**Background**

A university field group studies land that people can't enter for weeks at a time. It needs a solar-powered four-wheel rover that drives to a spot, watches, and moves on unattended. The group's small workshop, with plain machines, will build and repair it.

**Goals**
- Carry 5 kg of instruments besides its own sensors.
- On firm grass: 0.6 m/s on the level, a 1 in 10 slope steadily and 1 in 5 briefly. Parked without power, it stays put on 1 in 5.
- Keep all wheels on the ground with one on a 75 mm stone.
- Turn round within a 7.5 m circle.
- Live on 4 hours of full sun a day, with 20 minutes of driving. The group's electronics draw 26 W day and night; nights last 14 hours.
- With the sun 30° high, a parked rover still collects 65% of its solar rating.
- Stop by a hand control, within 0.5 s of losing commands, and when its front meets an obstacle.
- Two people can push a dead rover home.

**Constraints**
- Two rovers a year.
- Fits a trailer bed of 2.5 by 1.5 m, under a 1.5 m cover.
- At most 75 kg without instruments; four people lift it.
- 170 mm of ground clearance at rest.
- Works in rain, and in gusts to 15 m/s.
- Supply of 25.6 V, shared with the group's other gear; at most 340 W with all wheel drives at rated load.
- Carries the group's satellite compass (560 mm long, 1.5 kg, four M6 holes on a 60 mm square) with a clear view of the sky, and its wind sensor, which fits a 20 mm pole, at least 1 m above ground.
- Parts and outside work below 9,000 euros a rover, without instruments.

# The design

**Design decisions**

**1. What the slopes ask of each wheel.** At the mass limit the rover weighs 80 kg with instruments, or 785 N. I take 6% of that, 47 N, as drag on grass. A 1 in 10 slope adds 78 N and 1 in 5 adds 154 N, so the wheels must push 125 N steadily and 201 N briefly. On 610 mm wheels that is 9.5 and 15.3 N m each. I expect 70 kg, so with 5 kg of instruments each wheel carries about 184 N. The 4.5 kg of wheel, upright and drive at each corner don't load its spring, which leaves 140 N; I size the springs for 159 N.

**2. Turning without a steering motor.** Four fixed wheels would have to skid round. That takes about 0.6 × 785 N × 0.665 m = 313 N m, while the drives give 4 × 17 / 0.305 × 0.565 = 126 N m at their peak. Steered front wheels need two kingpins, a track rod and a motor. Instead the whole rear axle swivels 30° each way on one 20 mm kingpin, turned by the speed difference of its wheels: 2 × 10 / 0.305 × 0.565 = 37 N m. Their brakes hold the angle at rest. The kingpin runs in two sealed 6204 bearings, 71 mm apart. One wheel at full bump loads them with 409 N × 565 / 70.6 = 3.3 kN, half their static rating.

**3. Getting torque to the hub.** A 42 mm planetary gearmotor gives 2.7 N m, and its shaft may carry 300 N. With the wheel on that shaft, both the 9.5 N m and the 409 N would be too much. So the wheel runs on two 6001 bearings on a fixed 12 mm steel axle, and an 04C chain from 20 to 80 teeth drives it. At 95% efficiency this gives 10 N m rated and 17 N m at the driver's current limit. The chain then pulls 4.6 N m / 20.3 mm = 227 N, within the shaft's rating. The motor sits 167 mm above the hub, out of wet grass. The axle's slot lets it move 2 mm up to close the chain and 7 mm down for wear. A spring brake on each motor holds 0.1 × 51 × 4 = 20 N m at the wheel, and a hand lever releases it.

**4. Four wheels on uneven ground.** Four bought shock absorbers would eat into the cost aim, and a rocking axle would add a second pivot to the one that steers. Each wheel instead gets a 5 mm leaf of 7075-T6 as upper arm and a 25 mm square tube as lower link. The leaf tapers from 200 to 44 mm, so that it bends along its whole length, at about 4.8 N/mm. The 425 mm link lets the wheel drop 37 mm (5°) and rise 52 mm (7°) to a polyurethane buffer. At the clamp's edge the leaf sees 159 × 415 × 6 / (200 × 5²) = 79 MPa at rest, and 204 MPa as the link meets its buffer at 409 N. If only the 110 mm between the clamp plates works, these rise to 144 and 370 MPa. 7075 yields at about 500 MPa; 6061, at 276, would leave too little for fatigue. Even 7075 fails by Goodman's rule if it swings from 144 to 370 MPa: 113 / 160 + 257 / 570 = 1.16, where 1 is the limit. Clamp plates as wide as the leaf must bring that to 0.64.

**5. A backbone that can be sawn.** One 30 × 60 × 2 box tube of 6063-T6 joins the axles. With all 785 N at mid-span it bends by 785 × 1.33 / 4 = 261 N m. Through a pair of 6.6 mm holes that is 57 MPa, or 119 with 409 N on each spring; the tube yields at about 170.

**6. Enough sun, and low sun.** A day needs 24 h × 26 W plus 20 minutes at 314 W more: 729 Wh. Four hours at 80% efficiency then call for 228 W. Three 65 W modules fall short; four give 260 W. A level panel catches only sin 30° = 50% of low sun. A fixed slope would suit one parking direction. The panel therefore tilts 18° to either side and catches sin 48° = 74% when the rover parks side-on to the sun. A self-locking 1,500 N actuator, 95 mm off the tilt axis, gives 135 N m at full tilt. A 15 m/s gust puts about 135 Pa × 1.9 m² × 1.2 = 308 N on the panel; at a quarter of its width off centre, that is 82 N m. With the actuator out for repair, the panel would swing on to 38° and strike a motor cover, so a cross bar on the front mast stops its stringers at 18.6°, just past the actuator's own ends. Between bar and stringer, just behind the stop button, a gap of 49 mm closes to under 2 mm at 18°, with up to 135 / 0.155 = 871 N. It can crush fingers, so a guard must keep them out, and the mast must carry a warning sign there.

**7. Holding up the roof without a welding fixture.** Two rovers a year don't repay a fixture, and a welded frame can't be repaired in the field. Three A-frames of 28 mm pipe are bolted under the spine and joined by bought cross clamps. Only the 8° leg joints and the joints between unequal pipes need clamps of our own. Where a bolt crosses a pipe between saddles, a sleeve keeps the pipe from being crushed. Two bought IP65 boxes stand on the side rails, between the frames: computer in front, battery behind.

**8. Sensors above the raised panel.** Tilted, the panel's edge reaches 1,038 mm, and the wind cups turn up to 1,235 mm. The compass sits on a 35 mm mast with its underside at 1,267 mm; 200 mm lower, the cups would turn above the last 60 mm of it. The wind sensor has its own 20 mm pole, whose top is at 1,125 mm.

**9. Stopping, and cables that cross joints.** A relay and a transistor switch in series feed the drives. The stop button has a contact for each. It stands beside the front mast, on the arm that carries the weather logger, with its head 674 mm above ground; on the bumper it would be at 356 mm, and ISO 13850 advises at least 600. The bumper's safety edge drops the relay, and a supervisor drops both after 0.2 s without the computer's message. Driver boards sit on each axle, so one supply and bus cable per rear driver crosses the steering joint instead of nine motor and encoder cores. Those cables loop over the kingpin, and the motor leads hang in loops at the springs.

**Making two a year**
- Spine, links, pipes and masts: stock tube, sawn and jig-drilled. All holes are straight and cross the tube.
- Axle plates, leaves, sprockets, trays and decks: laser-cut sheet, flat or with simple bends. Press seats are bored afterwards.
- Pillars, stub axles, kingpin, cups and bushes: turned.
- Steering head, pivot eyes and leg ends: milled from bar or plate.
- Motor covers and driver cases: printed in ASA, as a mould would never pay.
- Bought: wheelchair wheels with solid tyres, gearmotors, chain, bearings, clamps, boxes, modules, actuator and a 20 Ah lithium iron phosphate battery.

**Assembly and service**
1. Bolt the front axle plates to the spine. Fit the kingpin's head and close the rear axle round it.
2. Pin the leaves between their plates on the bench and screw on each pack.
3. Pin in the links and the uprights with their motors. Fit wheels, then chains.
4. Fit trays and drivers, A-frames with actuator, boxes, bumper, masts, stop button and the panel's stop bar.
5. Lower the finished panel and push in its three head pipes. Pin the actuator, fit the wind sensor and then the compass, which reaches over it, and lay the cables.
6. To remove a wheel, open its chain's link and undo one M12 nut.

**Check against the brief**
The model that follows doesn't have the chain guards, the finger guard at the stop bar, the wider clamp plates and the softer, taller safety edge yet; all four hold up its release.
- Payload 5 kg: met as a load, which is in the sums above. The instruments have no mounts of their own; they go in the boxes or on the rails.
- Speed: 0.88 m/s idle (27.5 rpm); under load to be tested.
- Slopes: 1 in 5 is met on paper, 223 N peak against 201. 1 in 10 isn't shown: 131 N steady against 125 is a thin margin and rests on the 6% drag, so it is to be tested on grass. Above 6.7% the pinion must be smaller.
- Parking on 1 in 5: met by the brakes, 262 N against 154; tyre grip to be tested.
- 75 mm stone: each spring changes by about 19 mm, or 90 N of 140. Met at equal wheel loads; unequal ones to be tested.
- Turning circle: met, 6.5 m over the outer rear hub.
- Energy: met on paper, 832 Wh against 729. The 512 Wh battery lasts 19 hours, the night 14.
- Low sun: met when parked side-on to the sun, 74%; missed when parked facing it, about 50%. The computer must park the rover within 30° of side-on, tail rather than nose to the sun so that the compass doesn't shade the panel, at the cost of a turn: sin 30° × cos 18° + cos 30° × sin 18° × cos 30° = 71% on level ground.
- Hand stop and lost command: provided, if the computer falls silent when its commands stop; timing to be tested. The supervisor's 0.2 s and at least 0.6 × 80 / 262 = 0.18 s of braking leave 0.12 s of the 0.5 for all else. The button's head is 674 mm above ground, within reach of a standing person.
- Obstacles: missed in part. A safety edge senses contact across the whole front, on a bumper of 1,214 mm that covers the wheels; one of 800 mm would leave them bare. Above and below the edge's 35 mm only the motors' stall cut-out stops the rover. From 0.6 m/s the brakes need at least 0.6² × 80 / (2 × 262) = 55 mm, and the edge gives at most 13 mm after it switches. A softer and taller one is needed; its give has to be matched to the measured stopping distance, its height to the obstacles that the group expects.
- Pushing a dead rover: four levers free the wheels; effort to be tested.
- Size: met, whichever way the wind vane points. 2.07 × 1.25 m straight, 2.31 × 1.30 m at full steer, 1.34 m high.
- Mass: 70 kg estimated, 17.5 for each of four people; to be weighed.
- Clearance: met, 197 mm at rest. The frame comes down to 148 mm on its buffers.
- Rain: to be tested.
- Gusts: the actuator meets 15 m/s, 135 N m against 82. The gust tips at the lee wheels with 293 × 0.79 + 95 × 0.95 = 322 N m, against 388 from the weight on level ground; the side slope on which the panel may tilt has to be worked out. The actuator's full force would bring the tilt tube to its yield point unless the panel's stringers share the load; their share must be calculated and tested, or the tube gets the ribs' 2 mm wall. From 10 m/s the computer lays the panel level. The stop bar can't stand in for the actuator in such a gust: 82 / 0.155 = 529 N on one stringer, 409 mm ahead of the front rib, is 216 N m or about 230 MPa even without the bolt holes, past the tube's yield point. Before the actuator comes out, the middle rib must be lashed level to both rails.
- Power: motors 4 × 2.8 A × 25.6 V = 287 W, electronics 26 W. That leaves 27 W for the brake coils; to be tested. The tilt actuator's 64 W don't fit in too, so the computer must tilt the panel only at a stop.
- Compass: met, it fits and nothing on the rover stands above it; reception to be tested.
- Wind sensor: met, 1,125 mm above ground. The compass hangs about 30 mm over the cups; what that does to their reading, which also levels the panel, is to be tested.
- Cost: not costed; quotes must be set against the 9,000 euros before release. The swivelling axle, plain leaves, stock tube and bought wheels and clamps serve it.

There are three more weak spots, all open. The chains run open, so fingers and grit can get in; a fixed guard on each upright must enclose chain and sprockets, and its room beside the spokes has to be worked out, as has the way it parts round the hub, since wheel and sprocket come off together. There are no dampers, and hard landings on the buffers are untested; drop tests must show whether each corner needs one. Steering needs grip at the rear wheels; the computer must stop the rover when the angle sensor shows that they slip.

design.py (build123d, millimetres) builds the pieces and their assembly, and ends with product, the parts list, where each made piece names the folder of its shop programs. Its other words: bodies: what moves as one, the first standing still; joins: how the copies of a body hold; joints: a tree, each at 0 in the pose drawn; stops: copies that meet at the end of a range; loops: pins that close a linkage; couples: gears, screws, belts and cables; rolls: how it runs on the floor; cables: drawn only; order: each copy with the way it comes from, and how far; show: about six seconds of the product at work; along: threaded on before the wire is fixed; yearly: how many are made in a year; spec: the ratings, loads, sizes and flows of such a product; drives: what moves each axis; tools: tool points with their payload. Part 1 of 4:

FILE: design.py
"""Solar field rover: four chain-driven wheels on leaf springs, a swivelling rear axle and a tilting panel."""

import math
from collections import defaultdict
from functools import cache

from build123d import *


# The bumper end is the front and points to -y.
X, Y, Z = Vector(1, 0, 0), Vector(0, 1, 0), Vector(0, 0, 1)
UP = (Align.CENTER, Align.CENTER, Align.MIN)
CLEAR = {3: 3.4, 4: 4.5, 5: 5.5, 6: 6.6, 8: 9, 10: 11, 12: 12.5}  # clearance holes
HEAD_WAY, WASHER_WAY, WASHER_T = 11, 13, 1.6  # M6: the holes that a screw's head and its washer pass, and the washer
CLINCH = {3: (4.2, 6.3, 1.5), 4: (5.4, 7.9, 2)}  # self-clinching nuts: hole, body, height
DOWEL_D = 4  # slotted spring pins, in drilled holes
TUBE_PLAY = 0.4  # of what goes into a tube's raw bore

# Wheels
WHEEL_D, TYRE_D, RIM_BORE, RIM_W = 610, 28, 526, 24
HUB_Z, TRACK, AXLE_Y = WHEEL_D / 2, 1130, 665
HUB_W, HUB_D, HUB_PILOT, HUB_BOLT_R = 50, 44, 36, 28
SPOKE_ANGLE = {"front left": 33, "front right": 93, "rear left": 113, "rear right": 60}  # from +y toward +z
RIM_LUGS, RIM_LUG_D, RIM_LUG_T = 6, 18, 6  # the tabs for a hand rim
WHEEL_BEARING = (12, 28, 8)  # 6001-2RS
HUB_IN, HUB_OUT = (TRACK - HUB_W) / 2, (TRACK + HUB_W) / 2

# Chain drive, ISO 606 04C
PITCH, ROLLER_D, CHAIN_LINKS = 6.35, 3.3, 106
SPROCKET_TEETH, PINION_TEETH, SPROCKET_T, SPROCKET_BORE, CHAIN_X = 80, 20, 2.5, 44, 525
SPROCKET_WINDOW_D, SPROCKET_WINDOW_R = 28, 55
ADAPTER_D, ADAPTER_L = 72, HUB_IN - CHAIN_X - SPROCKET_T / 2
PINION_HUB_D, PINION_HUB_L, PINION_SCREW_Z = 22, 10.5, -6.5
MOTOR_D, MOTOR_L, BRAKE_L, MOTOR_PILOT, MOTOR_PCD, SHAFT_D, SHAFT_FLAT = 42, 117, 36, 25, 32, 8, 3
CHAIN_SLACKEN, CHAIN_TAKE_UP = 2, 7  # the stub axle slides up to close the chain, and down for 2% of wear
SLOT_L, SLOT_Z = CHAIN_SLACKEN + CHAIN_TAKE_UP, HUB_Z - (CHAIN_TAKE_UP - CHAIN_SLACKEN) / 2
COVER_W, COVER_L, COVER_WALL, COVER_SCREW = 58, 178, 2, 23
COVER_GLANDS, COVER_VENTS, COVER_VENT_D, COVER_VENT_X = (-11, 11), (-11, 0, 11), 8, 20
BRAKE_D, BRAKE_BODY_L, ENCODER_D, LEVER, LEVER_SWING = 39, 22, 34, (38, 8, 3), 25


def pitch_radius(teeth):
    return PITCH / 2 / math.sin(math.pi / teeth)


def chain_centres():
    """The distance between the two axes at which the chain closes."""
    step, centres = pitch_radius(SPROCKET_TEETH) - pitch_radius(PINION_TEETH), 170
    for _ in range(20):
        a = math.asin(step / centres)
        wrapped = SPROCKET_TEETH * (0.5 + a / math.pi) + PINION_TEETH * (0.5 - a / math.pi)
        centres = (CHAIN_LINKS - wrapped) * PITCH / 2 / math.cos(a)
    return centres


CENTRES = chain_centres()
MOTOR_Z = HUB_Z + CENTRES

# Spine and bumper
SPINE_W, SPINE_H, SPINE_WALL, SPINE_Z = 30, 60, 2, 285
SPINE_LOW, SPINE_TOP = SPINE_Z - SPINE_H / 2, SPINE_Z + SPINE_H / 2
SPINE_FRONT, SPINE_REAR, BOOM_FROM, BOOM_TO = -1033, 530, 55, 200
BUMPER_L, BUMPER_W, BUMPER_H, BUMPER_WALL = 1214, 25, 50, 1.5  # as wide as the front axle with its nuts
BUMPER_Y = SPINE_FRONT - BUMPER_W / 2
BUMPER_BOLTS, NOSE_BOLTS = (-145, -60, 60, 145), (-965, -925)
NOSE_W, NOSE_TAIL, NOSE_T = 330, -900, 4
SPREADER_L, SPREADER_T, SPREADER_PITCH, SPINE_SLEEVE_D = 64, 6, 40, 25
PAD_L, PAD_H, PAD_T, PAD_LEAD_X = BUMPER_L, 35, 15, 200  # the safety edge switches after 2 mm, and stands 10 ahead of all that is rigid
# The stop button's place, its plate's middle and size, and its bolts, from the weather arm's axis
STOP_X, STOP_Y, STOP_PLATE_AT, STOP_PLATE, STOP_T, STOP_BOLTS = 136, -35, (100, -28), (144, 84), 2.5, (40, 75)
STOP_BOX_W, STOP_BOX_H, STOP_BOX_WALL, STOP_BOX_POST, STOP_LID_T, STOP_GLANDS, STOP_GLAND_Z = 68, 48, 2, 5, 4, (-12, 12), -34
STOP_HOLE = 22.3  # IEC 60947-5-1 panel hole

# Axle centres
PLATE_X, PLATE_Y, PLATE_TIP, PLATE_T, PLATE_BOLTS = 135, 120, 20, 4, (70, 105)
PILLAR_D, PILLAR_BORE, PILLAR_THREAD_L, PILLAR_KEY_D, PILLAR_X, PILLAR_Y, STUD_L = 16, 6.8, 23, 5, 45, 35.5, 40
PILLARS = [(i * PILLAR_X, j * PILLAR_Y) for i in (1, -1) for j in (1, -1)]
SEAT_L, SEAT_W, SEAT_T, SEAT_WINDOW, TRAY_SCREW_Y = 130, 110, 8, 56, 40
SEAT_DOWELS = [(i * 16, j * 45) for i in (1, -1) for j in (1, -1)]  # two for each leaf
SEAT_Z = SPINE_TOP + PLATE_T + SPINE_H
BUFFER_X, BUFFER_D, BUFFER_H, BUFFER_STUD_L = 119, 25, 15, 20
HEAD_W, HEAD_H, HEAD_L, HEAD_BOLTS = SPINE_W - 2 * SPINE_WALL - TUBE_PLAY, SPINE_H - 2 * SPINE_WALL - TUBE_PLAY, 215, (-155, -195)
HEAD_NOSE, HEAD_NOSE_W, HEAD_TAPER, HEAD_HOLE_D, HEAD_HOLES = 22, 36, (-12, -32), 16, (-40, -66, -92, -118, -175)
KINGPIN_BEARING, SHIM_T, STEER_RANGE = (20, 47, 14), 0.5, 30  # 6204-2RS, rated 6.55 kN at rest; one wheel at full bump asks 3.3 kN
CUP_D, CUP_L, CUP_FLANGE_D, CUP_BORE, CUP_SCREW_R = 55, 27, 61, 41, 24
CUP_Z = HEAD_H / 2 + SHIM_T
CUP_FLANGE_T = SPINE_H / 2 - CUP_Z
KINGPIN_LOW, KINGPIN_TOP, KINGPIN_BORE, KINGPIN_BORE_L, SENSOR_H, MAGNET = -44, 54, 12, 60, 14, (6, 3)
COLLAR_D, COLLAR_T, COLLAR_SEAT = 26, 3, 27  # the kingpin is pressed in up to its collar

# Suspension
SPRING_T, SPRING_W, SPRING_TIP_W, SPRING_BUTT, SPRING_ROOT, SPRING_NECK, SPRING_END = 5, 200, 44, 0.5, 80, 420, 462
SPRING_DROOP, SPRING_SET, SPRING_BEND_R = 1, 3.6, 30  # degrees as it sits, and further when free
LINK_HANG, LINK_BUMP = 5, 7  # degrees down with the wheel hanging on its leaf, and up to the buffer
SPRING_Z = SEAT_Z + SEAT_T
CHANNEL_W, CHANNEL_H, CHANNEL_WALL, BRACKET_L = 100, 50, 4, 144
UPRIGHT_X, UPRIGHT_LOW, UPRIGHT_TOP = 512, 198, 505
WEB_X = UPRIGHT_X - CHANNEL_WALL
PIVOT_D, PIVOT_IN, PIVOT_OUT, PIVOT_Z = 10, 55, 480, 215
LINK_W, LINK_WALL, LINK_GAP = 25, 2, 16
EYE_L, EYE_W, EYE_T, EYE_TONGUE, EYE_SCREWS, EYE_BORE = CHANNEL_W - 2 * CHANNEL_WALL - 2.8, 22, LINK_W - 2 * LINK_WALL - TUBE_PLAY, 65, (32, 54), 12
LINK_Z = PIVOT_Z + TUBE_PLAY / 2  # the screws draw its lower wall against the eyes
BACKING_W, BACKING_H, BACKING_T = 70, 70, 6
SPRING_WING = Pos(SPRING_ROOT, 0, SPRING_Z) * Rot(0, SPRING_DROOP, 0)
TOP_EYE = SPRING_WING * Pos(PIVOT_OUT - SPRING_ROOT, 0, -EYE_T / 2)
STUB_FLANGE_D, STUB_FLANGE_T, STUB_SHOULDER_D, STUB_THREAD_L, STUB_SLOT = 38, 4, 17, 17, 12.1

# Driver cases
BEARER_L, TRAY_T, TRAY_W, TRAY_X, REAR_TRAY_X = 110, 3, 130, 195, 265
BEARER_Z = SPRING_Z + SPRING_T + SEAT_T
TRAY_Z = BEARER_Z + LINK_W
FLAT_CASE, TALL_CASE, CASE_WALL, LID_T, LID_HOLE = (155, 120, 29), (115, 105, 33), 3, 5, 3.6
FLAT_CASE_X, TALL_CASE_X, CASE_SCREW_Y, CASE_POST, CASE_GLANDS, CASE_GLAND_Z = 112, 210, 38, 6, (-22, 0, 22), 15
CASE_BOARD_AT, DRIVER_PLUGS = (0, 15), (-20.5, -2, 18.5)  # bus, motor and encoder, with 29 mm or more for their plugs
TRAY_WINDOW = (130, 56)  # under each flat case
CASE_BOSS_H, STAND_Y, STAND_T, STAND_FOOT, STAND_H, STAND_BOLT_Y = 7, 35, 3, 30, 80, 20
GASKET_T, GASKET_SQUEEZED, LID_STOP_D = 3, 1.9, 6  # foam, and the four stops that the lid is screwed onto
SEAL_T, SEAL_SQUEEZED = 1.5, 1.1  # flat rubber seals
DRIVER_BOARD, POWER_BOARD, BOARD_T, BOARD_EDGE = (76, 62), (140, 96), 1.6, 4

# Pipe frame
PIPE_D, PIPE_WALL, CROSS_WALL, PIPE_PLAY = 28, 1.2, 2, 0.2
PIPE_LEAD_IN = 0.7  # on the pipes that the leg ends slide onto
CLAMP_WALL, CLAMP_EAR, CLAMP_SCREW, CLAMP_STEP, CLAMP_SEAT, SLIT, LEAD_IN = 4, 12, 6.5, 1.5, 8, 1.5, 0.8
SADDLE_W, SADDLE_T, SADDLE_H = 22, 6, 10
SADDLED_H, CLAMP_LUG = PIPE_D + 2 * SADDLE_T, (14, 24)  # a pipe between its two saddles; a cast clamp's lug
SLEEVE_D, SLEEVE_HOLE, SLEEVE_L = 9, 9.2, SADDLED_H - 0.5  # the saddles nip the pipe by 0.1 to 0.9 at the tolerances' ends, but can't crush it
FRAME_Y, GUSSET_WAY = (-528, -60, 410), (1, -1, -1)
GUSSET_W, GUSSET_L, GUSSET_EDGE, GUSSET_T, GUSSET_PIPE_X, GUSSET_BOLTS = 140, 90, 15, 4, 50, (35, 75)
CROSS_L, HEAD_PIPE_L, TIE_L, TIE_Y = 410, 180, 370, (-470, 10)
CROSS_Z = SPINE_LOW - GUSSET_T - SADDLE_T - PIPE_D / 2
LEG_LEAN, FOOT_X, RAIL_ON_LEG, RAIL_FRONT, RAIL_REAR = 8, 136, 202, -575, 470
END_LOW, END_TOP, END_SPIGOT_L, END_SPIGOT_D, END_SCREW_Z, END_EAR_Z = -29, 21, 30, PIPE_D - 2 * PIPE_WALL - TUBE_PLAY, 38, -23
MAST_D, MAST_WALL, THIN_MAST_D = 35, 1.5, 20


def clamp_gap(d1, d2):
    """Between the axes of two pipes in a cross clamp."""
    return (d1 + d2) / 2 + CLAMP_WALL


def clamp_side(d1, d2):
    return max(d1, d2) + 2 * CLAMP_WALL


# Panel
MODULE_W, MODULE_L, MODULE_T, MODULE_GAP, MODULE_Z, PANEL_Y = 532, 886, 8, 4, 868, -96
CELL_COLUMNS, CELL_BLOCKS, CELL_PITCH, CELL_GAP, JUNCTION_Y = 4, {327: 4, -112: 11}, (122, 54), 2.5, 370  # blocks: middle, rows
TRIM_W, TRIM_WALL = 22, 1.2
PANEL_W, PANEL_L = 2 * (MODULE_W + TRIM_WALL) + MODULE_GAP, 2 * (MODULE_L + TRIM_WALL) + MODULE_GAP
STRINGER_W, STRINGER_H, STRINGER_WALL, STRINGER_L, STRINGER_X = 20, 30, 1.2, 1774, (-400, -136, 136, 400)  # they reach over the stop bar
# The modules are bolted on foam, through eyelets with room for the 1.3 mm that they grow in the sun
EYELET_D, EYELET_Y, EYELET_WASHER, BED_L, BED_T, BED_SQUEEZED = 6, (202, -415), (4.3, 12, 1), 1732, 3, 2
MODULE_X, MODULE_Y, STRINGER_LOW = (MODULE_W + MODULE_GAP) / 2, (MODULE_L + MODULE_GAP) / 2, MODULE_Z - BED_SQUEEZED - STRINGER_H
MODULE_BOLTS = [s * (MODULE_Y - y) for s in (1, -1) for y in EYELET_Y]
RIB_L, TILT_FRONT, TILT_REAR, TILT_RANGE, BUSH_FLANGE_T = 840, -600, 480, 18, 3
RIB_Z = STRINGER_LOW - SADDLE_T - PIPE_D / 2
TILT_Z = RIB_Z - clamp_gap(PIPE_D, PIPE_D)
HEAD_PIPE_Z = TILT_Z - clamp_gap(MAST_D, PIPE_D)
TILT_STOP = math.radians(18.6)  # here an inner stringer's lower edge meets the stop bar, just past the actuator's ends
TILT_BAR_Z = TILT_Z + (STRINGER_LOW - TILT_Z) * math.cos(TILT_STOP) - (STRINGER_X[2] + STRINGER_W / 2) * math.sin(TILT_STOP) - PIPE_D / 2
BUSH_L = clamp_side(MAST_D, PIPE_D)
ACTUATOR_X, ACTUATOR_OFFSET, ACTUATOR_EYE, ACTUATOR_PIN_D, ACTUATOR_STROKE = 95, 46, 20, 8, 60
ACTUATOR_Y = FRAME_Y[1] - ACTUATOR_OFFSET
ACTUATOR_LOW, ACTUATOR_TOP = CROSS_Z + clamp_gap(PIPE_D, THIN_MAST_D), RIB_Z - clamp_gap(PIPE_D, THIN_MAST_D)
PIN_BODY_L = ACTUATOR_OFFSET - ACTUATOR_EYE / 2 + clamp_side(PIPE_D, PIPE_D) / 2
PIN_JOURNAL_L, PIN_THREAD_L, PIN_BORE, PIN_BORE_END = ACTUATOR_EYE + 0.4, 10, 14, -10
END_FLOAT = 0.3  # at each bush's flange, set by the ribs' clamps
RIB_OFFSET = BUSH_L / 2 + BUSH_FLANGE_T + END_FLOAT + clamp_side(PIPE_D, PIPE_D) / 2
RIB_Y = (FRAME_Y[0] - RIB_OFFSET, ACTUATOR_Y - ACTUATOR_OFFSET, FRAME_Y[2] + RIB_OFFSET)
TILT_SPACER_D, TILT_SPACER_WALL, TILT_SPACER_L = 32, 1.5, FRAME_Y[1] - RIB_Y[1] - RIB_OFFSET  # keeps the middle bush in
LEG_FOOT = Pos(FOOT_X, 0, CROSS_Z) * Rot(0, -LEG_LEAN, 0)
FOOT_STOP_X = FOOT_X - clamp_side(PIPE_D, PIPE_D) / 2 / math.cos(math.radians(LEG_LEAN)) - DOWEL_D / 2  # the pin that a foot slides up to
LEG_SPAN = (HEAD_PIPE_Z - CROSS_Z) / math.cos(math.radians(LEG_LEAN))
LEG_L = LEG_SPAN - 2 * END_TOP
RAIL_X, _, RAIL_Z = (LEG_FOOT * Pos(clamp_gap(PIPE_D, PIPE_D), 0, RAIL_ON_LEG)).position

# Equipment boxes
BOX_W, BOX_L, BOX_H, BOX_LID_H, BOX_WALL, BOX_R, BOX_POST, BOX_BOSS_H = 262, 290, 180, 20, 3, 15, 13, 7
BOX_Y, BOX_BOLT_X, BOX_BOLT_Y, DECK_SCREW_Y, INSERT_L = (-280, 185), 100, 105, 85, 8.5
STRAP_L, STRAP_W, STRAP_T = 305, 30, 3
STRAP_Z = RAIL_Z + PIPE_D / 2 + SADDLE_T
BOX_Z = STRAP_Z + STRAP_T
SHIELD_L, SHIELD_H, SHIELD_T, SHIELD_Z = 258, 170, 0.2, 92
CONTROL_GLANDS = {-1: [(40, 120), (40, 85), (40, 50), (-30, 60)], 1: [(x, z) for z in (85, 130) for x in (35, 0, -35)] + [(-70, 85)]}  # front and rear wall
BATTERY_GLANDS = {-1: [(x, z) for z in (108, 67) for x in (65, 20, -25)], 1: [(x, 60) for x in (96, -96)]}
SWITCH_AT, SWITCH_D = (-94, 125), 22
DECK_W, DECK_L, DECK_T, DECK_LEDGE, SPACER_H = 214, 266, 2, 12, 8
DECK_Z = BOX_WALL + BOX_BOSS_H
# Units on the decks: middle, body, distance between their two screws
COMPUTER, IMU, MODEM, CHARGER = ((0, 35), (150, 110, 45), 164), ((45, -50), (40, 36, 20), 52), ((45, -95), (60, 36, 22), 72), ((-73, -82), (70, 42, 62), 80)
TILT_BOARD_AT, POWER_BOARD_AT, SOCKET_PITCH = (-48, -70), (22, -82), (16, 50)
POWER_BRANCHES = ("front right", "rear right", "tilt", "rear left", "front left")
PLUG_H, POWER_PLUGS = 10, {"battery": (47, 40), "switch": (46, 20), "charger": (12, 39), "link": (-55, 4), "stop": (-28, 4),
                           **{name: (24 * k - 48, -33) for k, name in enumerate(POWER_BRANCHES)}}
BATTERY, BATTERY_Y, HOOP_W, HOOP_T, HOOP_FOOT, HOOP_SCREW_X = (156, 152, 126), 45, 50, 2, 26, 96  # low enough to lift out under the panel
FOAM_L, FOAM_T, FOAM_SQUEEZED = 120, 6, 4

# Masts
MAST_Y, MAST_TOP, REAR_MAST_Y, REAR_MAST_TOP = -1015, 1125, 170, 600  # the front one lifts the compass above the wind cups
SOCKET_D, SOCKET_L, SOCKET_FLOOR, SOCKET_BOLT_Z, SOCKET_CHAMFER = 48, 75, 20, 60, 3
SOCKET_PLAY, SOCKET_SLIT, SOCKET_SLIT_Z, SOCKET_DOWEL_Y, PLUG_DOWEL_Y, DOWEL_DEPTH = 0.1, 2, 26, 18, 11.5, 7
PLUG_FLANGE_T, PLUG_L, PLUG_SCREW_Z, PLUG_THREAD_L = 4, 42, 33, 20
MAST_LOW, REAR_MAST_LOW = SPINE_TOP + NOSE_T + SOCKET_FLOOR, SPINE_TOP + SOCKET_FLOOR
CAGE_W, CAGE_T, CAGE_ROD, CAGE_H, CAGE_ROD_D, SHELF = 80, 5, 30, 130, 10, (150, 90, 3)
CAGE_Y = 15  # behind the mast's axis, so that the compass stays behind the bumper
COMPASS_ROWS = [(0, 395, 84), (9, 515, 112), (22, 560, 124), (36, 560, 124), (52, 525, 106), (63, 460, 72), (68, 380, 26)]  # height, length, width
LAMP_Z, REAR_LAMP_Z, LAMP_L, LAMP_WALL, LAMP_LEAD_X = 458, 485, 440, 2, 40
LAMP_CAP_D, LAMP_CAP_L, LAMP_SPIGOT_L, LAMP_STICK_D, LAMP_STICK_IN = 34, 68, 10, 18, 25
CAMERA_Z, REAR_CAMERA_Z, CAMERA_D, CAMERA_FROM, CAMERA_TO, CAMERA_LEAD_X = 528, 548, 48, 22, 96, 45
ARM_Z, ARM_FROM, ARM_TO, THIN_MAST_X, THIN_MAST_LOW, THIN_MAST_TOP = 612, -460, 95, -428, 570, 1125
ARM_Y = MAST_Y + clamp_gap(MAST_D, PIPE_D)
LOGGER, LOGGER_X, LOGGER_BOLTS = (140, 70, 85), -207, (-45, 45)
TIE_Z, CABLE_SADDLE, CABLE_SADDLE_Y = (890, 1000), (30, 8, 42), (-835, -400, -230, 60, 170, 280)
WIND_SPAN, WIND_H, VANE_ANGLE, CUPS_ANGLE = 260, 80, 16, 90


def facing(point, way, x=None):
    """A place at point whose z axis is way."""
    return Plane(origin=point, z_dir=way, x_dir=x).location


def drill(d, depth, way, *points):
    """Holes in the piece that is being built, from the points along way."""
    with Locations(*[facing(p, way) for p in points]):
        Cylinder(d / 2, depth, align=UP, mode=Mode.SUBTRACT)


def box_section(w, h, wall):
    with BuildSketch() as section:
        Rectangle(w, h)
        Rectangle(w - 2 * wall, h - 2 * wall, mode=Mode.SUBTRACT)
    return section.sketch


def pipe_section(d, wall):
    with BuildSketch() as section:
        Circle(d / 2)
        Circle(d / 2 - wall, mode=Mode.SUBTRACT)
    return section.sketch


def channel_section(w, h, wall):
    """Its back lies on y = 0, its flanges point to -y."""
    with BuildSketch() as section:
        with Locations((0, -h / 2)):
            Rectangle(w, h)
        with Locations((0, -h / 2 - wall)):
            Rectangle(w - 2 * wall, h, mode=Mode.SUBTRACT)
    return section.sketch


def length_of(section, way, start, end):
    """A length of stock along an axis; the section's y is up, or -x in upright stock."""
    across = Y if way == Z else Z.cross(way)
    extrude(Plane(origin=way * start, z_dir=way, x_dir=across) * section, amount=end - start, dir=way)


def half_section(*points):
    """The outline (radius, z) of a round piece."""
    with BuildSketch(Plane.XZ) as outline:
        with BuildLine():
            Polyline(*points, close=True)
        make_face()
    return outline.sketch


def corners(x, y):
    return [(i * x, j * y) for i in (1, -1) for j in (1, -1)]


def board_holes(size, at=(0, 0)):
    """One in each corner; the long board has two more at its middle."""
    x, y = size[0] / 2 - BOARD_EDGE, size[1] / 2 - BOARD_EDGE
    return [(at[0] + u, at[1] + v) for u, v in corners(x, y) + [(0, y), (0, -y)] * (size == POWER_BOARD)]


def unit_place(unit):
    return Pos(unit[0]) * Rot(0, 0, 90 if unit is CHARGER else 0)


def unit_screws(unit):
    return [tuple((unit_place(unit) * Pos(s * unit[2] / 2, 0)).position)[:2] for s in (-1, 1)]


# ---------------------------------------------------------------- spine and bumper


def wall_bolts(height, out, *points, access=HEAD_WAY):
    """These M6 bolts clamp one wall of a tube, so that they can't crush it; their heads go in through the other wall."""
    drill(CLEAR[6], height, out, *points)
    drill(access, height, -out, *points)


@cache
def make_spine():
    bolts = [*NOSE_BOLTS, *(-AXLE_Y + s * y for s in (1, -1) for y in PLATE_BOLTS), *(y + way * b for y, way in zip(FRAME_Y, GUSSET_WAY) for b in GUSSET_BOLTS),
             *(AXLE_Y + y for y in HEAD_BOLTS)]
    with BuildPart() as spine:
        length_of(box_section(SPINE_W, SPINE_H, SPINE_WALL), Y, SPINE_FRONT, SPINE_REAR)
        drill(CLEAR[6], SPINE_H, -Z, *[(0, y, SPINE_H / 2) for y in bolts])
        drill(CLEAR[10], SPINE_H, -Z, (0, MAST_Y, SPINE_H / 2))
        drill(DOWEL_D, SPINE_WALL, -Z, (0, MAST_Y + SOCKET_DOWEL_Y, SPINE_H / 2))
    return spine.part


@cache
def make_boom():
    with BuildPart() as boom:
        length_of(box_section(SPINE_W, SPINE_H, SPINE_WALL), Y, BOOM_FROM, BOOM_TO)
        drill(CLEAR[6], SPINE_H, -Z, *[(0, y, SPINE_H / 2) for y in PLATE_BOLTS])
        drill(CLEAR[10], SPINE_H, -Z, (0, REAR_MAST_Y, SPINE_H / 2))
        drill(DOWEL_D, SPINE_WALL, -Z, (0, REAR_MAST_Y + SOCKET_DOWEL_Y, SPINE_H / 2))
    return boom.part


@cache
def make_spreader():
    """It leads two bolts' force into the spine's side walls."""
    with BuildPart() as plate:
        with BuildSketch():
            RectangleRounded(SPINE_W, SPREADER_L, 4)
        extrude(amount=SPREADER_T)
        drill(CLEAR[6], SPREADER_T, Z, (0, SPREADER_PITCH / 2), (0, -SPREADER_PITCH / 2))
    return plate.part


@cache
def make_spine_sleeve():
    """It stands in the tube under a mast, round the mast's screw."""
    with BuildPart() as sleeve:
        Cylinder(SPINE_SLEEVE_D / 2, HEAD_H, align=UP)
        chamfer(sleeve.edges().filter_by(GeomType.CIRCLE), 0.5)
        drill(CLEAR[10], HEAD_H, Z, (0, 0))
    return sleeve.part


@cache
def make_bumper():
    with BuildPart() as bumper:
        length_of(box_section(BUMPER_W, BUMPER_H, BUMPER_WALL), X, -BUMPER_L / 2, BUMPER_L / 2)
        wall_bolts(BUMPER_H, Z, *[(x, 0) for x in BUMPER_BOLTS])
    return bumper.part


@cache
def make_nose_plate():
    front = SPINE_FRONT - BUMPER_W
    half = [(NOSE_W / 2, front), (NOSE_W / 2, SPINE_FRONT + 5), (SPINE_W / 2 + 10, NOSE_TAIL)]
    with BuildPart() as plate:
        with BuildSketch() as outline:
            Polygon(*half, *[(-x, y) for x, y in reversed(half)], align=None)
            fillet(outline.vertices(), 4)
        extrude(amount=NOSE_T)
        drill(CLEAR[6], NOSE_T, Z, *[(x, BUMPER_Y) for x in BUMPER_BOLTS], *[(0, y) for y in NOSE_BOLTS])
        drill(CLEAR[10], NOSE_T, Z, (0, MAST_Y))
        drill(DOWEL_D, NOSE_T, Z, (0, MAST_Y + SOCKET_DOWEL_Y))
    return plate.part


def bent_strip(points, thick, radius):
    """The side view of a strip whose middle line runs through points, with bends of that inner radius."""
    with BuildSketch() as side:
        with BuildLine():
            middle = FilletPolyline(*points, radius=radius + thick / 2)
        trace(middle, line_width=thick)
    return side.sketch


@cache
def make_stop_bracket():
    """It lies over the weather arm, along y = 0, and reaches past the arm's end."""
    with BuildPart() as bracket:
        with BuildSketch():
            with Locations(STOP_PLATE_AT):
                RectangleRounded(*STOP_PLATE, 6)
        extrude(amount=STOP_T)
        drill(CLEAR[6], STOP_T, Z, *[(x, 0) for x in STOP_BOLTS])
        drill(STOP_HOLE, STOP_T, Z, (STOP_X, STOP_Y))
    return bracket.part


# ---------------------------------------------------------------- axle centres


@cache
def make_axle_plate():
    half = [(PLATE_TIP, -PLATE_Y), (PLATE_X, -PLATE_TIP), (PLATE_X, PLATE_TIP), (PLATE_TIP, PLATE_Y)]
    with BuildPart() as plate:
        with BuildSketch() as outline:
            Polygon(*half, *[(-x, -y) for x, y in half], align=None)
            fillet(outline.vertices(), 8)
        extrude(amount=PLATE_T)
        drill(CUP_D, PLATE_T, Z, (0, 0))
        drill(CLEAR[8], PLATE_T, Z, *PILLARS)
        drill(CLEAR[6], PLATE_T, Z, *[(0, s * y) for s in (1, -1) for y in PLATE_BOLTS])
        drill(CLEAR[8], PLATE_T, Z, (BUFFER_X, 0), (-BUFFER_X, 0))
    return plate.part


@cache
def make_pillar():
    with BuildPart() as pillar:
        Cylinder(PILLAR_D / 2, SPINE_H, align=UP)
        chamfer(pillar.edges().filter_by(GeomType.CIRCLE), 0.5)
        drill(PILLAR_BORE, SPINE_H, Z, (0, 0))
        drill(8, PILLAR_THREAD_L, Z, (0, 0))  # tapped M8
        drill(8, PILLAR_THREAD_L, -Z, Z * SPINE_H)  # tapped M8
        drill(PILLAR_KEY_D, PILLAR_D, Y, (0, -PILLAR_D / 2, SPINE_H / 2))  # for a pin spanner
    return pillar.part


@cache
def make_spring_plate():
    with BuildPart() as plate:
        with BuildSketch():
            RectangleRounded(SEAT_L, SEAT_W, 10)
        extrude(amount=SEAT_T)
        drill(CLEAR[8], SEAT_T, Z, *PILLARS)
        drill(DOWEL_D, SEAT_T, Z, *SEAT_DOWELS)
        drill(SEAT_WINDOW, SEAT_T, Z, (0, 0))
        drill(6, SEAT_T, Z, (0, TRAY_SCREW_Y), (0, -TRAY_SCREW_Y))  # tapped M6
    return plate.part


def spring_plan():
    half = [(SPRING_END, SPRING_TIP_W / 2), (SPRING_NECK, SPRING_TIP_W / 2), (SPRING_ROOT + 15, SPRING_W / 2), (SPRING_BUTT, SPRING_W / 2)]
    with BuildSketch() as plan:
        Polygon(*reversed(half), *[(x, -y) for x, y in half], align=None)
        fillet([v for v in plan.vertices() if v.X > SPRING_ROOT], 8)
    return plan.sketch


@cache
def make_leaf_spring():
    drop = (PIVOT_OUT - SPRING_ROOT) * math.tan(math.radians(SPRING_DROOP))
    middle = [(x, SPRING_T / 2 - z) for x, z in ((0, 0), (SPRING_ROOT, 0), (PIVOT_OUT, drop))]
    with BuildPart() as spring:
        extrude(Plane.XZ * bent_strip(middle, SPRING_T, SPRING_BEND_R), amount=SPRING_W, both=True)
        extrude(spring_plan(), amount=4 * SPRING_T, both=True, mode=Mode.INTERSECT)
        drill(CLEAR[8], SPRING_T, Z, *PILLARS[:2])
        drill(DOWEL_D, SPRING_T, Z, *SEAT_DOWELS[:2])
        with Locations(*[Pos(0, 0, -SPRING_Z) * TOP_EYE * Pos(-x, 0, EYE_T / 2) for x in EYE_SCREWS]):
            Cylinder(CLEAR[6] / 2, 4 * SPRING_T, mode=Mode.SUBTRACT)
    return spring.part


@cache
def make_link_bracket():
    with BuildPart() as bracket:
        length_of(channel_section(CHANNEL_W, CHANNEL_H, CHANNEL_WALL), X, -BRACKET_L / 2, BRACKET_L / 2)
        drill(CUP_D + 2, CHANNEL_WALL, -Z, (0, 0))
        drill(CLEAR[8], CHANNEL_WALL, -Z, *PILLARS)
        drill(PIVOT_D, CHANNEL_W, Y, *[(x, -CHANNEL_W / 2, PIVOT_Z - SPINE_LOW + PLATE_T) for x in (PIVOT_IN, -PIVOT_IN)])
    return bracket.part


KINGPIN_SEAT = KINGPIN_BEARING[0] - 0.04  # press fit


@cache
def make_steering_head():
    half = [(HEAD_W / 2, -HEAD_L), (HEAD_W / 2, HEAD_TAPER[1]), (HEAD_NOSE_W / 2, HEAD_TAPER[0]), (HEAD_NOSE_W / 2, HEAD_NOSE)]
    with BuildPart() as head:
        with BuildSketch() as plan:
            Polygon(*half, *[(-x, y) for x, y in reversed(half)], align=None)
            fillet([v for v in plan.vertices() if round(v.Y) in HEAD_TAPER], 15)
            fillet(plan.vertices().group_by(Axis.Y)[-1], 12)
            fillet(plan.vertices().group_by(Axis.Y)[0], 3)  # lead-in for the spine
        extrude(amount=HEAD_H / 2, both=True)
        drill(COLLAR_SEAT, COLLAR_T, Z, Z * (CUP_Z - COLLAR_T))
        drill(KINGPIN_SEAT, HEAD_H, Z, (0, 0, -HEAD_H / 2))
        chamfer(head.edges(Select.LAST).filter_by(GeomType.CIRCLE).sort_by(Axis.Z)[-1], LEAD_IN)
        drill(6, HEAD_NOSE, Y, (0, 0, 0))  # tapped M6 for the set screw
        drill(HEAD_HOLE_D, HEAD_H, Z, *[(0, y, -HEAD_H / 2) for y in HEAD_HOLES])
        drill(CLEAR[6], HEAD_H, Z, *[(0, y, -HEAD_H / 2) for y in HEAD_BOLTS])
    return head.part


@cache
def make_kingpin():
    with BuildPart() as pin:
        with Locations((0, 0, KINGPIN_LOW)):
            Cylinder(KINGPIN_BEARING[0] / 2, KINGPIN_TOP - KINGPIN_LOW, align=UP)
        chamfer(pin.edges().filter_by(GeomType.CIRCLE), 0.8)
        with Locations(Z * (CUP_Z - COLLAR_T)):
            Cylinder(COLLAR_D / 2, COLLAR_T, align=UP)
        drill(KINGPIN_BORE, KINGPIN_BORE_L, Z, Z * KINGPIN_LOW)
        drill(MAGNET[0] + 0.1, MAGNET[1], -Z, (0, 0, KINGPIN_TOP))  # for the sensor's magnet
    return pin.part


CUP_SEAT = KINGPIN_BEARING[1] - 0.015  # N7 seat for the 6204
CUP_OUTSIDE = [(CUP_D / 2 - 0.5, CUP_L), (CUP_D / 2 + 0.04, CUP_L - 1), (CUP_D / 2 + 0.04, CUP_FLANGE_T), (CUP_FLANGE_D / 2, CUP_FLANGE_T), (CUP_FLANGE_D / 2, 0)]
CUP_INSIDE = [(CUP_SEAT / 2 + 0.5, 0), (CUP_SEAT / 2, 0.5), (CUP_SEAT / 2, KINGPIN_BEARING[2]), (CUP_BORE / 2, KINGPIN_BEARING[2]), (CUP_BORE / 2, CUP_L)]


@cache
def make_bearing_cup():
    with BuildPart() as cup:
        revolve(half_section(*CUP_OUTSIDE, *CUP_INSIDE), Axis.Z)
        drill(3, 10, -Z, (CUP_SCREW_R, 0, CUP_L), (-CUP_SCREW_R, 0, CUP_L))  # tapped M3
    return cup.part


# ---------------------------------------------------------------- wheel corners


@cache
def make_pivot_eye():
    with BuildPart() as eye:
        with BuildSketch() as plan:
            Rectangle(EYE_W, EYE_L)
            with Locations((-EYE_TONGUE / 2, 0)):
                Rectangle(EYE_TONGUE, EYE_T)
            fillet([v for v in plan.vertices() if abs(v.Y) < EYE_T and v.X > -EYE_W], 4.5)
            fillet(plan.vertices().group_by(Axis.X)[0], 3)  # lead-in for the link
        extrude(amount=EYE_T / 2, both=True)
        drill(EYE_BORE, EYE_L, Y, (0, -EYE_L / 2, 0))
        drill(6, EYE_T, Z, *[(-x, 0, -EYE_T / 2) for x in EYE_SCREWS])  # tapped M6
    return eye.part


LINK_SCREWS = [*(PIVOT_IN + x for x in EYE_SCREWS), *(PIVOT_OUT - x for x in EYE_SCREWS)]


@cache
def make_lower_link():
    with BuildPart() as link:
        length_of(box_section(LINK_W, LINK_W, LINK_WALL), X, PIVOT_IN + LINK_GAP, PIVOT_OUT - LINK_GAP)
        drill(CLEAR[6], LINK_WALL, Z, *[(x, 0, -LINK_W / 2) for x in LINK_SCREWS])
    return link.part


MOTOR_SCREWS = corners(MOTOR_PCD / 2 * math.sqrt(0.5), MOTOR_PCD / 2 * math.sqrt(0.5))
COVER_SCREWS = [(COVER_SCREW, COVER_SCREW), (COVER_SCREW, -COVER_SCREW)]


@cache
def make_upright():
    """The web's outer face lies on x = 0."""
    with BuildPart() as upright:
        extrude(Plane(origin=Z * UPRIGHT_LOW, x_dir=-Y) * channel_section(CHANNEL_W, CHANNEL_H, CHANNEL_WALL), amount=UPRIGHT_TOP - UPRIGHT_LOW, dir=Z)
        with BuildSketch(Plane.YZ):
            with Locations((0, SLOT_Z)):
                SlotCenterToCenter(SLOT_L, STUB_SLOT, rotation=90)
        extrude(amount=-CHANNEL_WALL, mode=Mode.SUBTRACT)
        drill(MOTOR_PILOT + 0.1, CHANNEL_WALL, -X, (0, 0, MOTOR_Z))
        drill(CLEAR[4], CHANNEL_WALL, -X, *[(0, y, MOTOR_Z + z) for z, y in MOTOR_SCREWS])
        drill(CLEAR[3], CHANNEL_WALL, -X, *[(0, -y, MOTOR_Z + z) for z, y in COVER_SCREWS])
        drill(PIVOT_D, CHANNEL_W, Y, *[p - (UPRIGHT_X, CHANNEL_W / 2, 0) for p in (Vector(PIVOT_OUT, 0, PIVOT_Z), TOP_EYE.position)])
    return upright.part


@cache
def make_backing_plate():
    with BuildPart() as plate:
        with BuildSketch():
            RectangleRounded(BACKING_H, BACKING_W, 10)
        extrude(amount=BACKING_T)
        drill(CLEAR[12], BACKING_T, Z, (0, 0))
    return plate.part


STUB_R = (WHEEL_BEARING[0] - 0.02) / 2  # the bearings' inner rings slide on, and the nut clamps them
STUB_SHANK, STUB_SEAT, STUB_NUT = -CHANNEL_WALL - BACKING_T, HUB_IN - UPRIGHT_X, HUB_OUT - UPRIGHT_X
STUB_OUTER = [(STUB_R - 1.2, STUB_NUT + STUB_THREAD_L), (STUB_R, STUB_NUT + STUB_THREAD_L - 1.2), (STUB_R, STUB_SEAT), (STUB_SHOULDER_D / 2, STUB_SEAT),
              (STUB_SHOULDER_D / 2, STUB_FLANGE_T + 3), (STUB_SHOULDER_D / 2 + 3, STUB_FLANGE_T), (STUB_FLANGE_D / 2, STUB_FLANGE_T), (STUB_FLANGE_D / 2, 0)]
STUB_INNER = [(STUB_R - 1.2, STUB_SHANK - STUB_THREAD_L), (STUB_R, STUB_SHANK - STUB_THREAD_L + 1.2), (STUB_R, 0), (STUB_FLANGE_D / 2, 0)]


@cache
def make_stub_axle():
    """M12 at both ends; the flange bears on the upright at z = 0."""
    with BuildPart() as axle:
        revolve(half_section((0, STUB_OUTER[0][1]), *STUB_OUTER, *STUB_INNER[-2::-1], (0, STUB_INNER[0][1])), Axis.Z)
    return axle.part


HUB_SPACER_D, HUB_SPACER_BORE, HUB_SPACER_L = 16, 12.2, HUB_W - 2 * WHEEL_BEARING[2]


@cache
def make_hub_spacer():
    with BuildPart() as spacer:
        Cylinder(HUB_SPACER_D / 2, HUB_SPACER_L, align=UP)
        drill(HUB_SPACER_BORE, HUB_SPACER_L, Z, (0, 0))
    return spacer.part


HUB_BOLTS = [(p.position.X, p.position.Y) for p in PolarLocations(HUB_BOLT_R, 3)]
ADAPTER_OUTSIDE = [(SPROCKET_BORE / 2 - 0.6, -SPROCKET_T), (SPROCKET_BORE / 2 - 0.1, 0.5 - SPROCKET_T), (SPROCKET_BORE / 2 - 0.1, 0), (ADAPTER_D / 2, 0), (ADAPTER_D / 2, ADAPTER_L)]
ADAPTER_BORE = HUB_PILOT + 0.1


@cache
def make_sprocket_adapter():
    with BuildPart() as adapter:
        revolve(half_section(*ADAPTER_OUTSIDE, (ADAPTER_BORE / 2, ADAPTER_L), (ADAPTER_BORE / 2, -SPROCKET_T)), Axis.Z)
        drill(CLEAR[6], ADAPTER_L, Z, *HUB_BOLTS)
    return adapter.part


def sprocket_outline(teeth):
    """A roller's seat lies on +x; each flank is an arc about the next roller."""
    r, seat, step = pitch_radius(teeth), ROLLER_D / 2 + 0.1, 360 / teeth
    after = Vector(r, 0).rotate(Axis.Z, step)
    chord = (Vector(r, 0) - after).normalized() * (PITCH - seat)
    root, flank, tip = (after + chord.rotate(Axis.Z, a) for a in (0, 12, 24))
    flip = lambda p: Vector(p.X, -p.Y)
    tooth = [Edge.make_three_point_arc(flip(tip), flip(flank), flip(root)), Edge.make_three_point_arc(flip(root), Vector(r - seat, 0), root),
             Edge.make_three_point_arc(root, flank, tip), Edge.make_line(tip, flip(tip).rotate(Axis.Z, step))]
    return Face(Wire([edge.rotate(Axis.Z, k * step) for k in range(teeth) for edge in tooth]))


@cache
def make_sprocket():
    with BuildPart() as sprocket:
        extrude(sprocket_outline(SPROCKET_TEETH), amount=SPROCKET_T, dir=Z)
        drill(SPROCKET_BORE, SPROCKET_T, Z, (0, 0))
        drill(CLEAR[6], SPROCKET_T, Z, *HUB_BOLTS)
        with PolarLocations(SPROCKET_WINDOW_R, 6, 30):
            Hole(SPROCKET_WINDOW_D / 2)
    return sprocket.part


@cache
def make_motor_cover():
    """A hood against sun and rain. Its mouth lies on z = 0 and its end at -z; below, at -x, it is open to the air and to a hand."""
    with BuildPart() as cover:
        with BuildSketch():
            RectangleRounded(COVER_W, COVER_W, 4)
        extrude(amount=-COVER_L)
        with BuildSketch():
            RectangleRounded(COVER_W - 2 * COVER_WALL, COVER_W - 2 * COVER_WALL, 4 - COVER_WALL)
            with Locations((-COVER_W / 2, 0)):
                Rectangle(COVER_W, COVER_W - 8)
        extrude(amount=COVER_WALL - COVER_L, mode=Mode.SUBTRACT)
        with BuildSketch():
            with Locations(*COVER_SCREWS):
                RectangleRounded(10, 10, 3)
        extrude(amount=-COVER_L)
        drill(2.3, 12, -Z, *COVER_SCREWS)
        drill(CLEAR[12], COVER_WALL, Z, *[(0, y, -COVER_L) for y in COVER_GLANDS])
        drill(COVER_VENT_D, COVER_WALL, Z, *[(COVER_VENT_X, y, -COVER_L) for y in COVER_VENTS])
    return cover.part


# ---------------------------------------------------------------- trays and driver cases


@cache
def make_tray_bearer():
    with BuildPart() as bearer:
        length_of(box_section(LINK_W, LINK_W, LINK_WALL), Y, -BEARER_L / 2, BEARER_L / 2)
        drill(CLEAR[6], LINK_W, Z, *[(0, y, -LINK_W / 2) for y in (TRAY_SCREW_Y, -TRAY_SCREW_Y)])
    return bearer.part


STAND_BOLTS = [(s * CASE_SCREW_Y, STAND_BOLT_Y) for s in (1, -1)]
STAND_NUTS = [(s * CASE_SCREW_Y, STAND_T, TALL_CASE[0] / 2) for s in (1, -1)]
TRAY_NUTS = {"Front": corners(FLAT_CASE_X, CASE_SCREW_Y),
             "Rear": [(-FLAT_CASE_X, s * CASE_SCREW_Y) for s in (1, -1)] + [(TALL_CASE_X + x, STAND_Y + y) for x, y in STAND_BOLTS]}


def tray(left, nuts, *windows):
    with BuildPart() as plate:
        with BuildSketch():
            with Locations(((left - TRAY_X) / 2, 0)):
                RectangleRounded(left + TRAY_X, TRAY_W, 8)
            with Locations(*[(x, 0) for x in windows]):
                RectangleRounded(*TRAY_WINDOW, 10, mode=Mode.SUBTRACT)
        extrude(amount=TRAY_T)
        drill(CLEAR[6], TRAY_T, Z, (0, TRAY_SCREW_Y), (0, -TRAY_SCREW_Y))
        drill(CLINCH[4][0], TRAY_T, Z, *nuts)
    return plate.part


@cache
def make_front_tray():
    return tray(TRAY_X, TRAY_NUTS["Front"], FLAT_CASE_X, -FLAT_CASE_X)


@cache
def make_rear_tray():
    return tray(REAR_TRAY_X, TRAY_NUTS["Rear"], -FLAT_CASE_X)


STAND_LINE = [(STAND_T / 2, STAND_H), (STAND_T / 2, STAND_T / 2), (STAND_FOOT, STAND_T / 2)]


@cache
def make_case_stand():
    with BuildPart() as stand:
        extrude(Plane.YZ * bent_strip(STAND_LINE, STAND_T, STAND_T), amount=TALL_CASE[1] / 2, both=True)
        drill(CLEAR[4], STAND_T, Z, *STAND_BOLTS)
        drill(CLINCH[4][0], STAND_T, -Y, *STAND_NUTS)
    return stand.part


def lid_screws(size):
    return corners(size[0] / 2 - CASE_POST, size[1] / 2 - CASE_POST)


def driver_case(size):
    length, width, height = size
    with BuildPart() as case:
        with BuildSketch():
            RectangleRounded(length, width, CASE_POST)
        extrude(amount=height)
        with BuildSketch(Plane.XY.offset(CASE_WALL)):
            Rectangle(length - 2 * CASE_WALL, width - 2 * CASE_WALL)
            with Locations(*corners(length / 2, width / 2)):
                RectangleRounded(4 * CASE_POST, 4 * CASE_POST, 4, mode=Mode.SUBTRACT)  # corner posts
        extrude(amount=height, mode=Mode.SUBTRACT)
        with Locations(*board_holes(DRIVER_BOARD, CASE_BOARD_AT)):
            Cylinder(3.5, CASE_WALL + CASE_BOSS_H, align=UP)
        drill(2.3, 8.5, -Z, *[(x, y, CASE_WALL + CASE_BOSS_H) for x, y in board_holes(DRIVER_BOARD, CASE_BOARD_AT)])
        with Locations(*[(x, y, height) for x, y in lid_screws(size)]):
            Cylinder(LID_STOP_D / 2, GASKET_SQUEEZED, align=UP)
        drill(2.3, 12.5, -Z, *[(x, y, height + GASKET_SQUEEZED) for x, y in lid_screws(size)])
        drill(CLEAR[4], CASE_WALL, Z, (0, CASE_SCREW_Y), (0, -CASE_SCREW_Y))
        drill(CLEAR[12], CASE_WALL, Y, *[(x, -width / 2, CASE_GLAND_Z) for x in CASE_GLANDS])
    return case.part


def case_lid(size):
    with BuildPart() as lid:
        with BuildSketch():
            RectangleRounded(size[0], size[1], CASE_POST)
        extrude(amount=LID_T)
        drill(LID_HOLE, LID_T, Z, *lid_screws(size))
    return lid.part


def case_gasket(size):
    """A frame as wide as the corner posts. It sticks to the lid, and the case's rim presses into it."""
    with BuildPart() as gasket:
        with BuildSketch():
            RectangleRounded(size[0], size[1], CASE_POST)
            RectangleRounded(size[0] - 4 * CASE_POST, size[1] - 4 * CASE_POST, 2, mode=Mode.SUBTRACT)
        extrude(amount=GASKET_T)
        drill(LID_STOP_D + 0.6, GASKET_T, Z, *lid_screws(size))
    return gasket.part


@cache
def make_flat_gasket():
    return case_gasket(FLAT_CASE)


@cache
def make_tall_gasket():
    return case_gasket(TALL_CASE)


@cache
def make_flat_case():
    return driver_case(FLAT_CASE)


@cache
def make_tall_case():
    return driver_case(TALL_CASE)


@cache
def make_flat_lid():
    return case_lid(FLAT_CASE)


@cache
def make_tall_lid():
    return case_lid(TALL_CASE)


def bare_board(size):
    with BuildPart() as board:
        Box(*size, BOARD_T, align=UP)
        drill(3.2, BOARD_T, Z, *board_holes(size))
    return board.part


@cache
def make_driver_board():
    return bare_board(DRIVER_BOARD)


@cache
def make_power_board():
    return bare_board(POWER_BOARD)


# ---------------------------------------------------------------- pipe frame


def pinch(side, end, screw_z, step_z, way):
    """The slit, screw seat and screw hole at one end of a clamp. The screw comes from way; end is the end's z."""
    across, out = way.cross(Z), math.copysign(1, end - step_z)
    reach = abs(end - step_z)
    with Locations(facing(Z * end, -Z * out, across)):
        Box(side, SLIT, reach + 7, align=UP, mode=Mode.SUBTRACT)
    with Locations(facing(Z * end + way * (CLAMP_SEAT + side / 2), -Z * out, across)):
        Box(side, side, reach, align=UP, mode=Mode.SUBTRACT)
    drill(CLEAR[5], side, way, Z * screw_z)
    drill(5, side, -way, Z * screw_z)  # tapped M5


def cross_clamp(d1, d2, bolted=False):
    """The first pipe runs along x through the origin, the second along y above it. bolted: a bolt crosses the first."""
    side, gap = clamp_side(d1, d2), clamp_gap(d1, d2)
    low, top = -d1 / 2, gap + d2 / 2
    with BuildPart() as clamp:
        with Locations((0, 0, low - CLAMP_EAR)):
            Box(side, side, top - low + 2 * CLAMP_EAR, align=UP)
        drill(d1 + PIPE_PLAY, side, X, (-side / 2, 0, 0))
        drill(d2 + PIPE_PLAY, side, Y, (0, -side / 2, gap))
        chamfer(clamp.edges().filter_by(GeomType.CIRCLE), LEAD_IN)
        with Locations(*[(s * (clamp_side(d2, d2) + side) / 2, 0, gap - d2 / 2) for s in (1, -1)]):
            Box(side, side, d2 + CLAMP_EAR, align=UP, mode=Mode.SUBTRACT)  # the smaller bore's cheeks are thinned, so that its screw closes it
        pinch(side, low - CLAMP_EAR, low - CLAMP_SCREW, low - CLAMP_STEP, Y)
        pinch(side, top + CLAMP_EAR, top + CLAMP_SCREW, top + CLAMP_STEP, X)
        if bolted:
            drill(CLEAR[6], side, Y, (0, -side / 2, 0))
    return clamp.part


@cache
def make_mast_clamp():
    return cross_clamp(MAST_D, PIPE_D)


@cache
def make_rod_clamp():
    return cross_clamp(PIPE_D, THIN_MAST_D, bolted=True)


END_STEP_Z = END_EAR_Z + CLAMP_SCREW - CLAMP_STEP


@cache
def make_leg_end():
    """The spigot goes into the leg, along z; the bore lies aslant by the leg's lean."""
    side, slant = clamp_side(PIPE_D, PIPE_D), X.rotate(Axis.Y, LEG_LEAN)
    with BuildPart() as end:
        with Locations((0, 0, END_LOW)):
            Box(side, side, END_TOP - END_LOW, align=UP)
        with Locations((0, 0, END_TOP)):
            Cylinder(END_SPIGOT_D / 2, END_SPIGOT_L, align=UP)
        chamfer(end.edges().group_by(Axis.Z)[-1], 0.8)
        drill(PIPE_D + PIPE_PLAY, 2 * side, slant, -slant * side)
        drill(5, side, Y, (0, -side / 2, END_SCREW_Z))  # tapped M5
        pinch(side, END_LOW, END_EAR_Z, END_STEP_Z, Y)
    return end.part


@cache
def make_crush_sleeve():
    with BuildPart() as sleeve:
        length_of(pipe_section(SLEEVE_D, PIPE_WALL), Z, 0, SLEEVE_L)
    return sleeve.part


@cache
def make_frame_gusset():
    half = [(GUSSET_W / 2, -GUSSET_EDGE), (GUSSET_W / 2, GUSSET_EDGE), (GUSSET_EDGE, GUSSET_L)]
    with BuildPart() as gusset:
        with BuildSketch() as outline:
            Polygon(*half, *[(-x, y) for x, y in reversed(half)], align=None)
            fillet(outline.vertices(), 4)
        extrude(amount=GUSSET_T)
        drill(CLEAR[6], GUSSET_T, Z, (GUSSET_PIPE_X, 0), (-GUSSET_PIPE_X, 0), *[(0, y) for y in GUSSET_BOLTS])
    return gusset.part

def pipe(way, start, end, sleeves=(), bolt=None, wall=PIPE_WALL, lead_in=0, dowels=()):
    """A frame pipe. sleeves, dowels: the places of upright and of level holes along it. bolt: the place and the way of a rod clamp's bolt."""
    with BuildPart() as tube:
        length_of(pipe_section(PIPE_D, wall), way, start, end)
        if lead_in:
            chamfer(tube.edges().filter_by(GeomType.CIRCLE).group_by(SortBy.RADIUS)[-1], lead_in)
        if dowels:
            drill(DOWEL_D, PIPE_D, Y, *[way * s - Y * PIPE_D / 2 for s in dowels])
        if sleeves:
            drill(SLEEVE_HOLE, PIPE_D, Z, *[way * s - Z * PIPE_D / 2 for s in sleeves])
        if bolt:
            drill(CLEAR[6], PIPE_D, bolt[1], way * bolt[0] - bolt[1] * PIPE_D / 2)
    return tube.part


STRAP_Y = [y + s * BOX_BOLT_Y for y in BOX_Y for s in (-1, 1)]


@cache
def make_cross_pipe():
    return pipe(X, -CROSS_L / 2, CROSS_L / 2, (GUSSET_PIPE_X, -GUSSET_PIPE_X), (ACTUATOR_X, Y), CROSS_WALL, PIPE_LEAD_IN, (FOOT_STOP_X, -FOOT_STOP_X))  # all three are drilled alike


@cache
def make_head_pipe():
    return pipe(X, -HEAD_PIPE_L / 2, HEAD_PIPE_L / 2, lead_in=PIPE_LEAD_IN)


@cache
def make_tie_pipe():
    return pipe(X, -TIE_L / 2, TIE_L / 2)


@cache
def make_rail():
    return pipe(Y, RAIL_FRONT, RAIL_REAR, STRAP_Y)


@cache
def make_leg():
    with BuildPart() as leg:
        length_of(pipe_section(PIPE_D, PIPE_WALL), Z, END_TOP, END_TOP + LEG_L)
        drill(CLEAR[5], PIPE_D / 2, Y, Z * END_SCREW_Z, Z * (LEG_SPAN - END_SCREW_Z))
    return leg.part


# ---------------------------------------------------------------- panel


@cache
def make_tilt_tube():
    return pipe(Y, TILT_FRONT, TILT_REAR)


@cache
def make_rib():
    return pipe(X, -RIB_L / 2, RIB_L / 2, STRINGER_X, (ACTUATOR_X, Y), CROSS_WALL)  # all three are drilled alike


BUSH_BORE = PIPE_D + 0.6  # the clamp takes up about half of this play
BUSH_OUTSIDE = [(MAST_D / 2 - 0.8, BUSH_L), (MAST_D / 2, BUSH_L - 0.8), (MAST_D / 2, 0), (BUSH_L / 2, 0), (BUSH_L / 2, -BUSH_FLANGE_T)]


@cache
def make_tilt_bush():
    with BuildPart() as bush:
        revolve(half_section(*BUSH_OUTSIDE, (BUSH_BORE / 2, -BUSH_FLANGE_T), (BUSH_BORE / 2, BUSH_L)), Axis.Z)
        chamfer(bush.edges().filter_by(GeomType.CIRCLE).group_by(SortBy.RADIUS)[0], LEAD_IN)
    return bush.part


@cache
def make_tilt_spacer():
    with BuildPart() as spacer:
        length_of(pipe_section(TILT_SPACER_D, TILT_SPACER_WALL), Y, 0, TILT_SPACER_L)
    return spacer.part


@cache
def make_stringer():
    with BuildPart() as stringer:
        length_of(box_section(STRINGER_W, STRINGER_H, STRINGER_WALL), Y, -STRINGER_L / 2, STRINGER_L / 2)
        wall_bolts(STRINGER_H, -Z, *[(0, y - PANEL_Y) for y in RIB_Y], access=WASHER_WAY)
        drill(CLEAR[4], STRINGER_H, Z, *[(0, y, -STRINGER_H / 2) for y in MODULE_BOLTS])
    return stringer.part


@cache
def make_module_bed():
    """A foam strip on a stringer."""
    with BuildPart() as bed:
        Box(STRINGER_W, BED_L, BED_T, align=UP)
        drill(HEAD_WAY, BED_T, Z, *[(0, y - PANEL_Y) for y in RIB_Y])
        drill(CLEAR[4], BED_T, Z, *[(0, y) for y in MODULE_BOLTS])
    return bed.part


TRIM_H = MODULE_T + 2 * TRIM_WALL + 0.4  # with room for the sealant


def trim(length):
    """A channel along x with its back on y = 0, mitred at both ends. It is of the modules' plastic, and grows with them."""
    with BuildPart() as edge:
        extrude(Plane(origin=-X * length / 2, x_dir=-Z, z_dir=X) * channel_section(TRIM_H, TRIM_W, TRIM_WALL), amount=length, dir=X)
        with BuildSketch():
            Polygon((-length / 2, 0), (TRIM_W - length / 2, -TRIM_W), (length / 2 - TRIM_W, -TRIM_W), (length / 2, 0), align=None)
        extrude(amount=TRIM_H, both=True, mode=Mode.INTERSECT)
    return edge.part


@cache
def make_side_trim():
    return trim(PANEL_L)


@cache
def make_end_trim():
    return trim(PANEL_W)


PIN_TIP, PIN_RELIEF = PIN_JOURNAL_L + PIN_THREAD_L, (4.6, 2)
PIN_OUTSIDE = [(2.3, PIN_TIP), (3, PIN_TIP - 0.7), (3, PIN_JOURNAL_L), (ACTUATOR_PIN_D / 2 - 0.02, PIN_JOURNAL_L),
               (ACTUATOR_PIN_D / 2 - 0.02, 0), (THIN_MAST_D / 2 - 0.5, 0), (THIN_MAST_D / 2, -0.5), (THIN_MAST_D / 2, -PIN_BODY_L)]
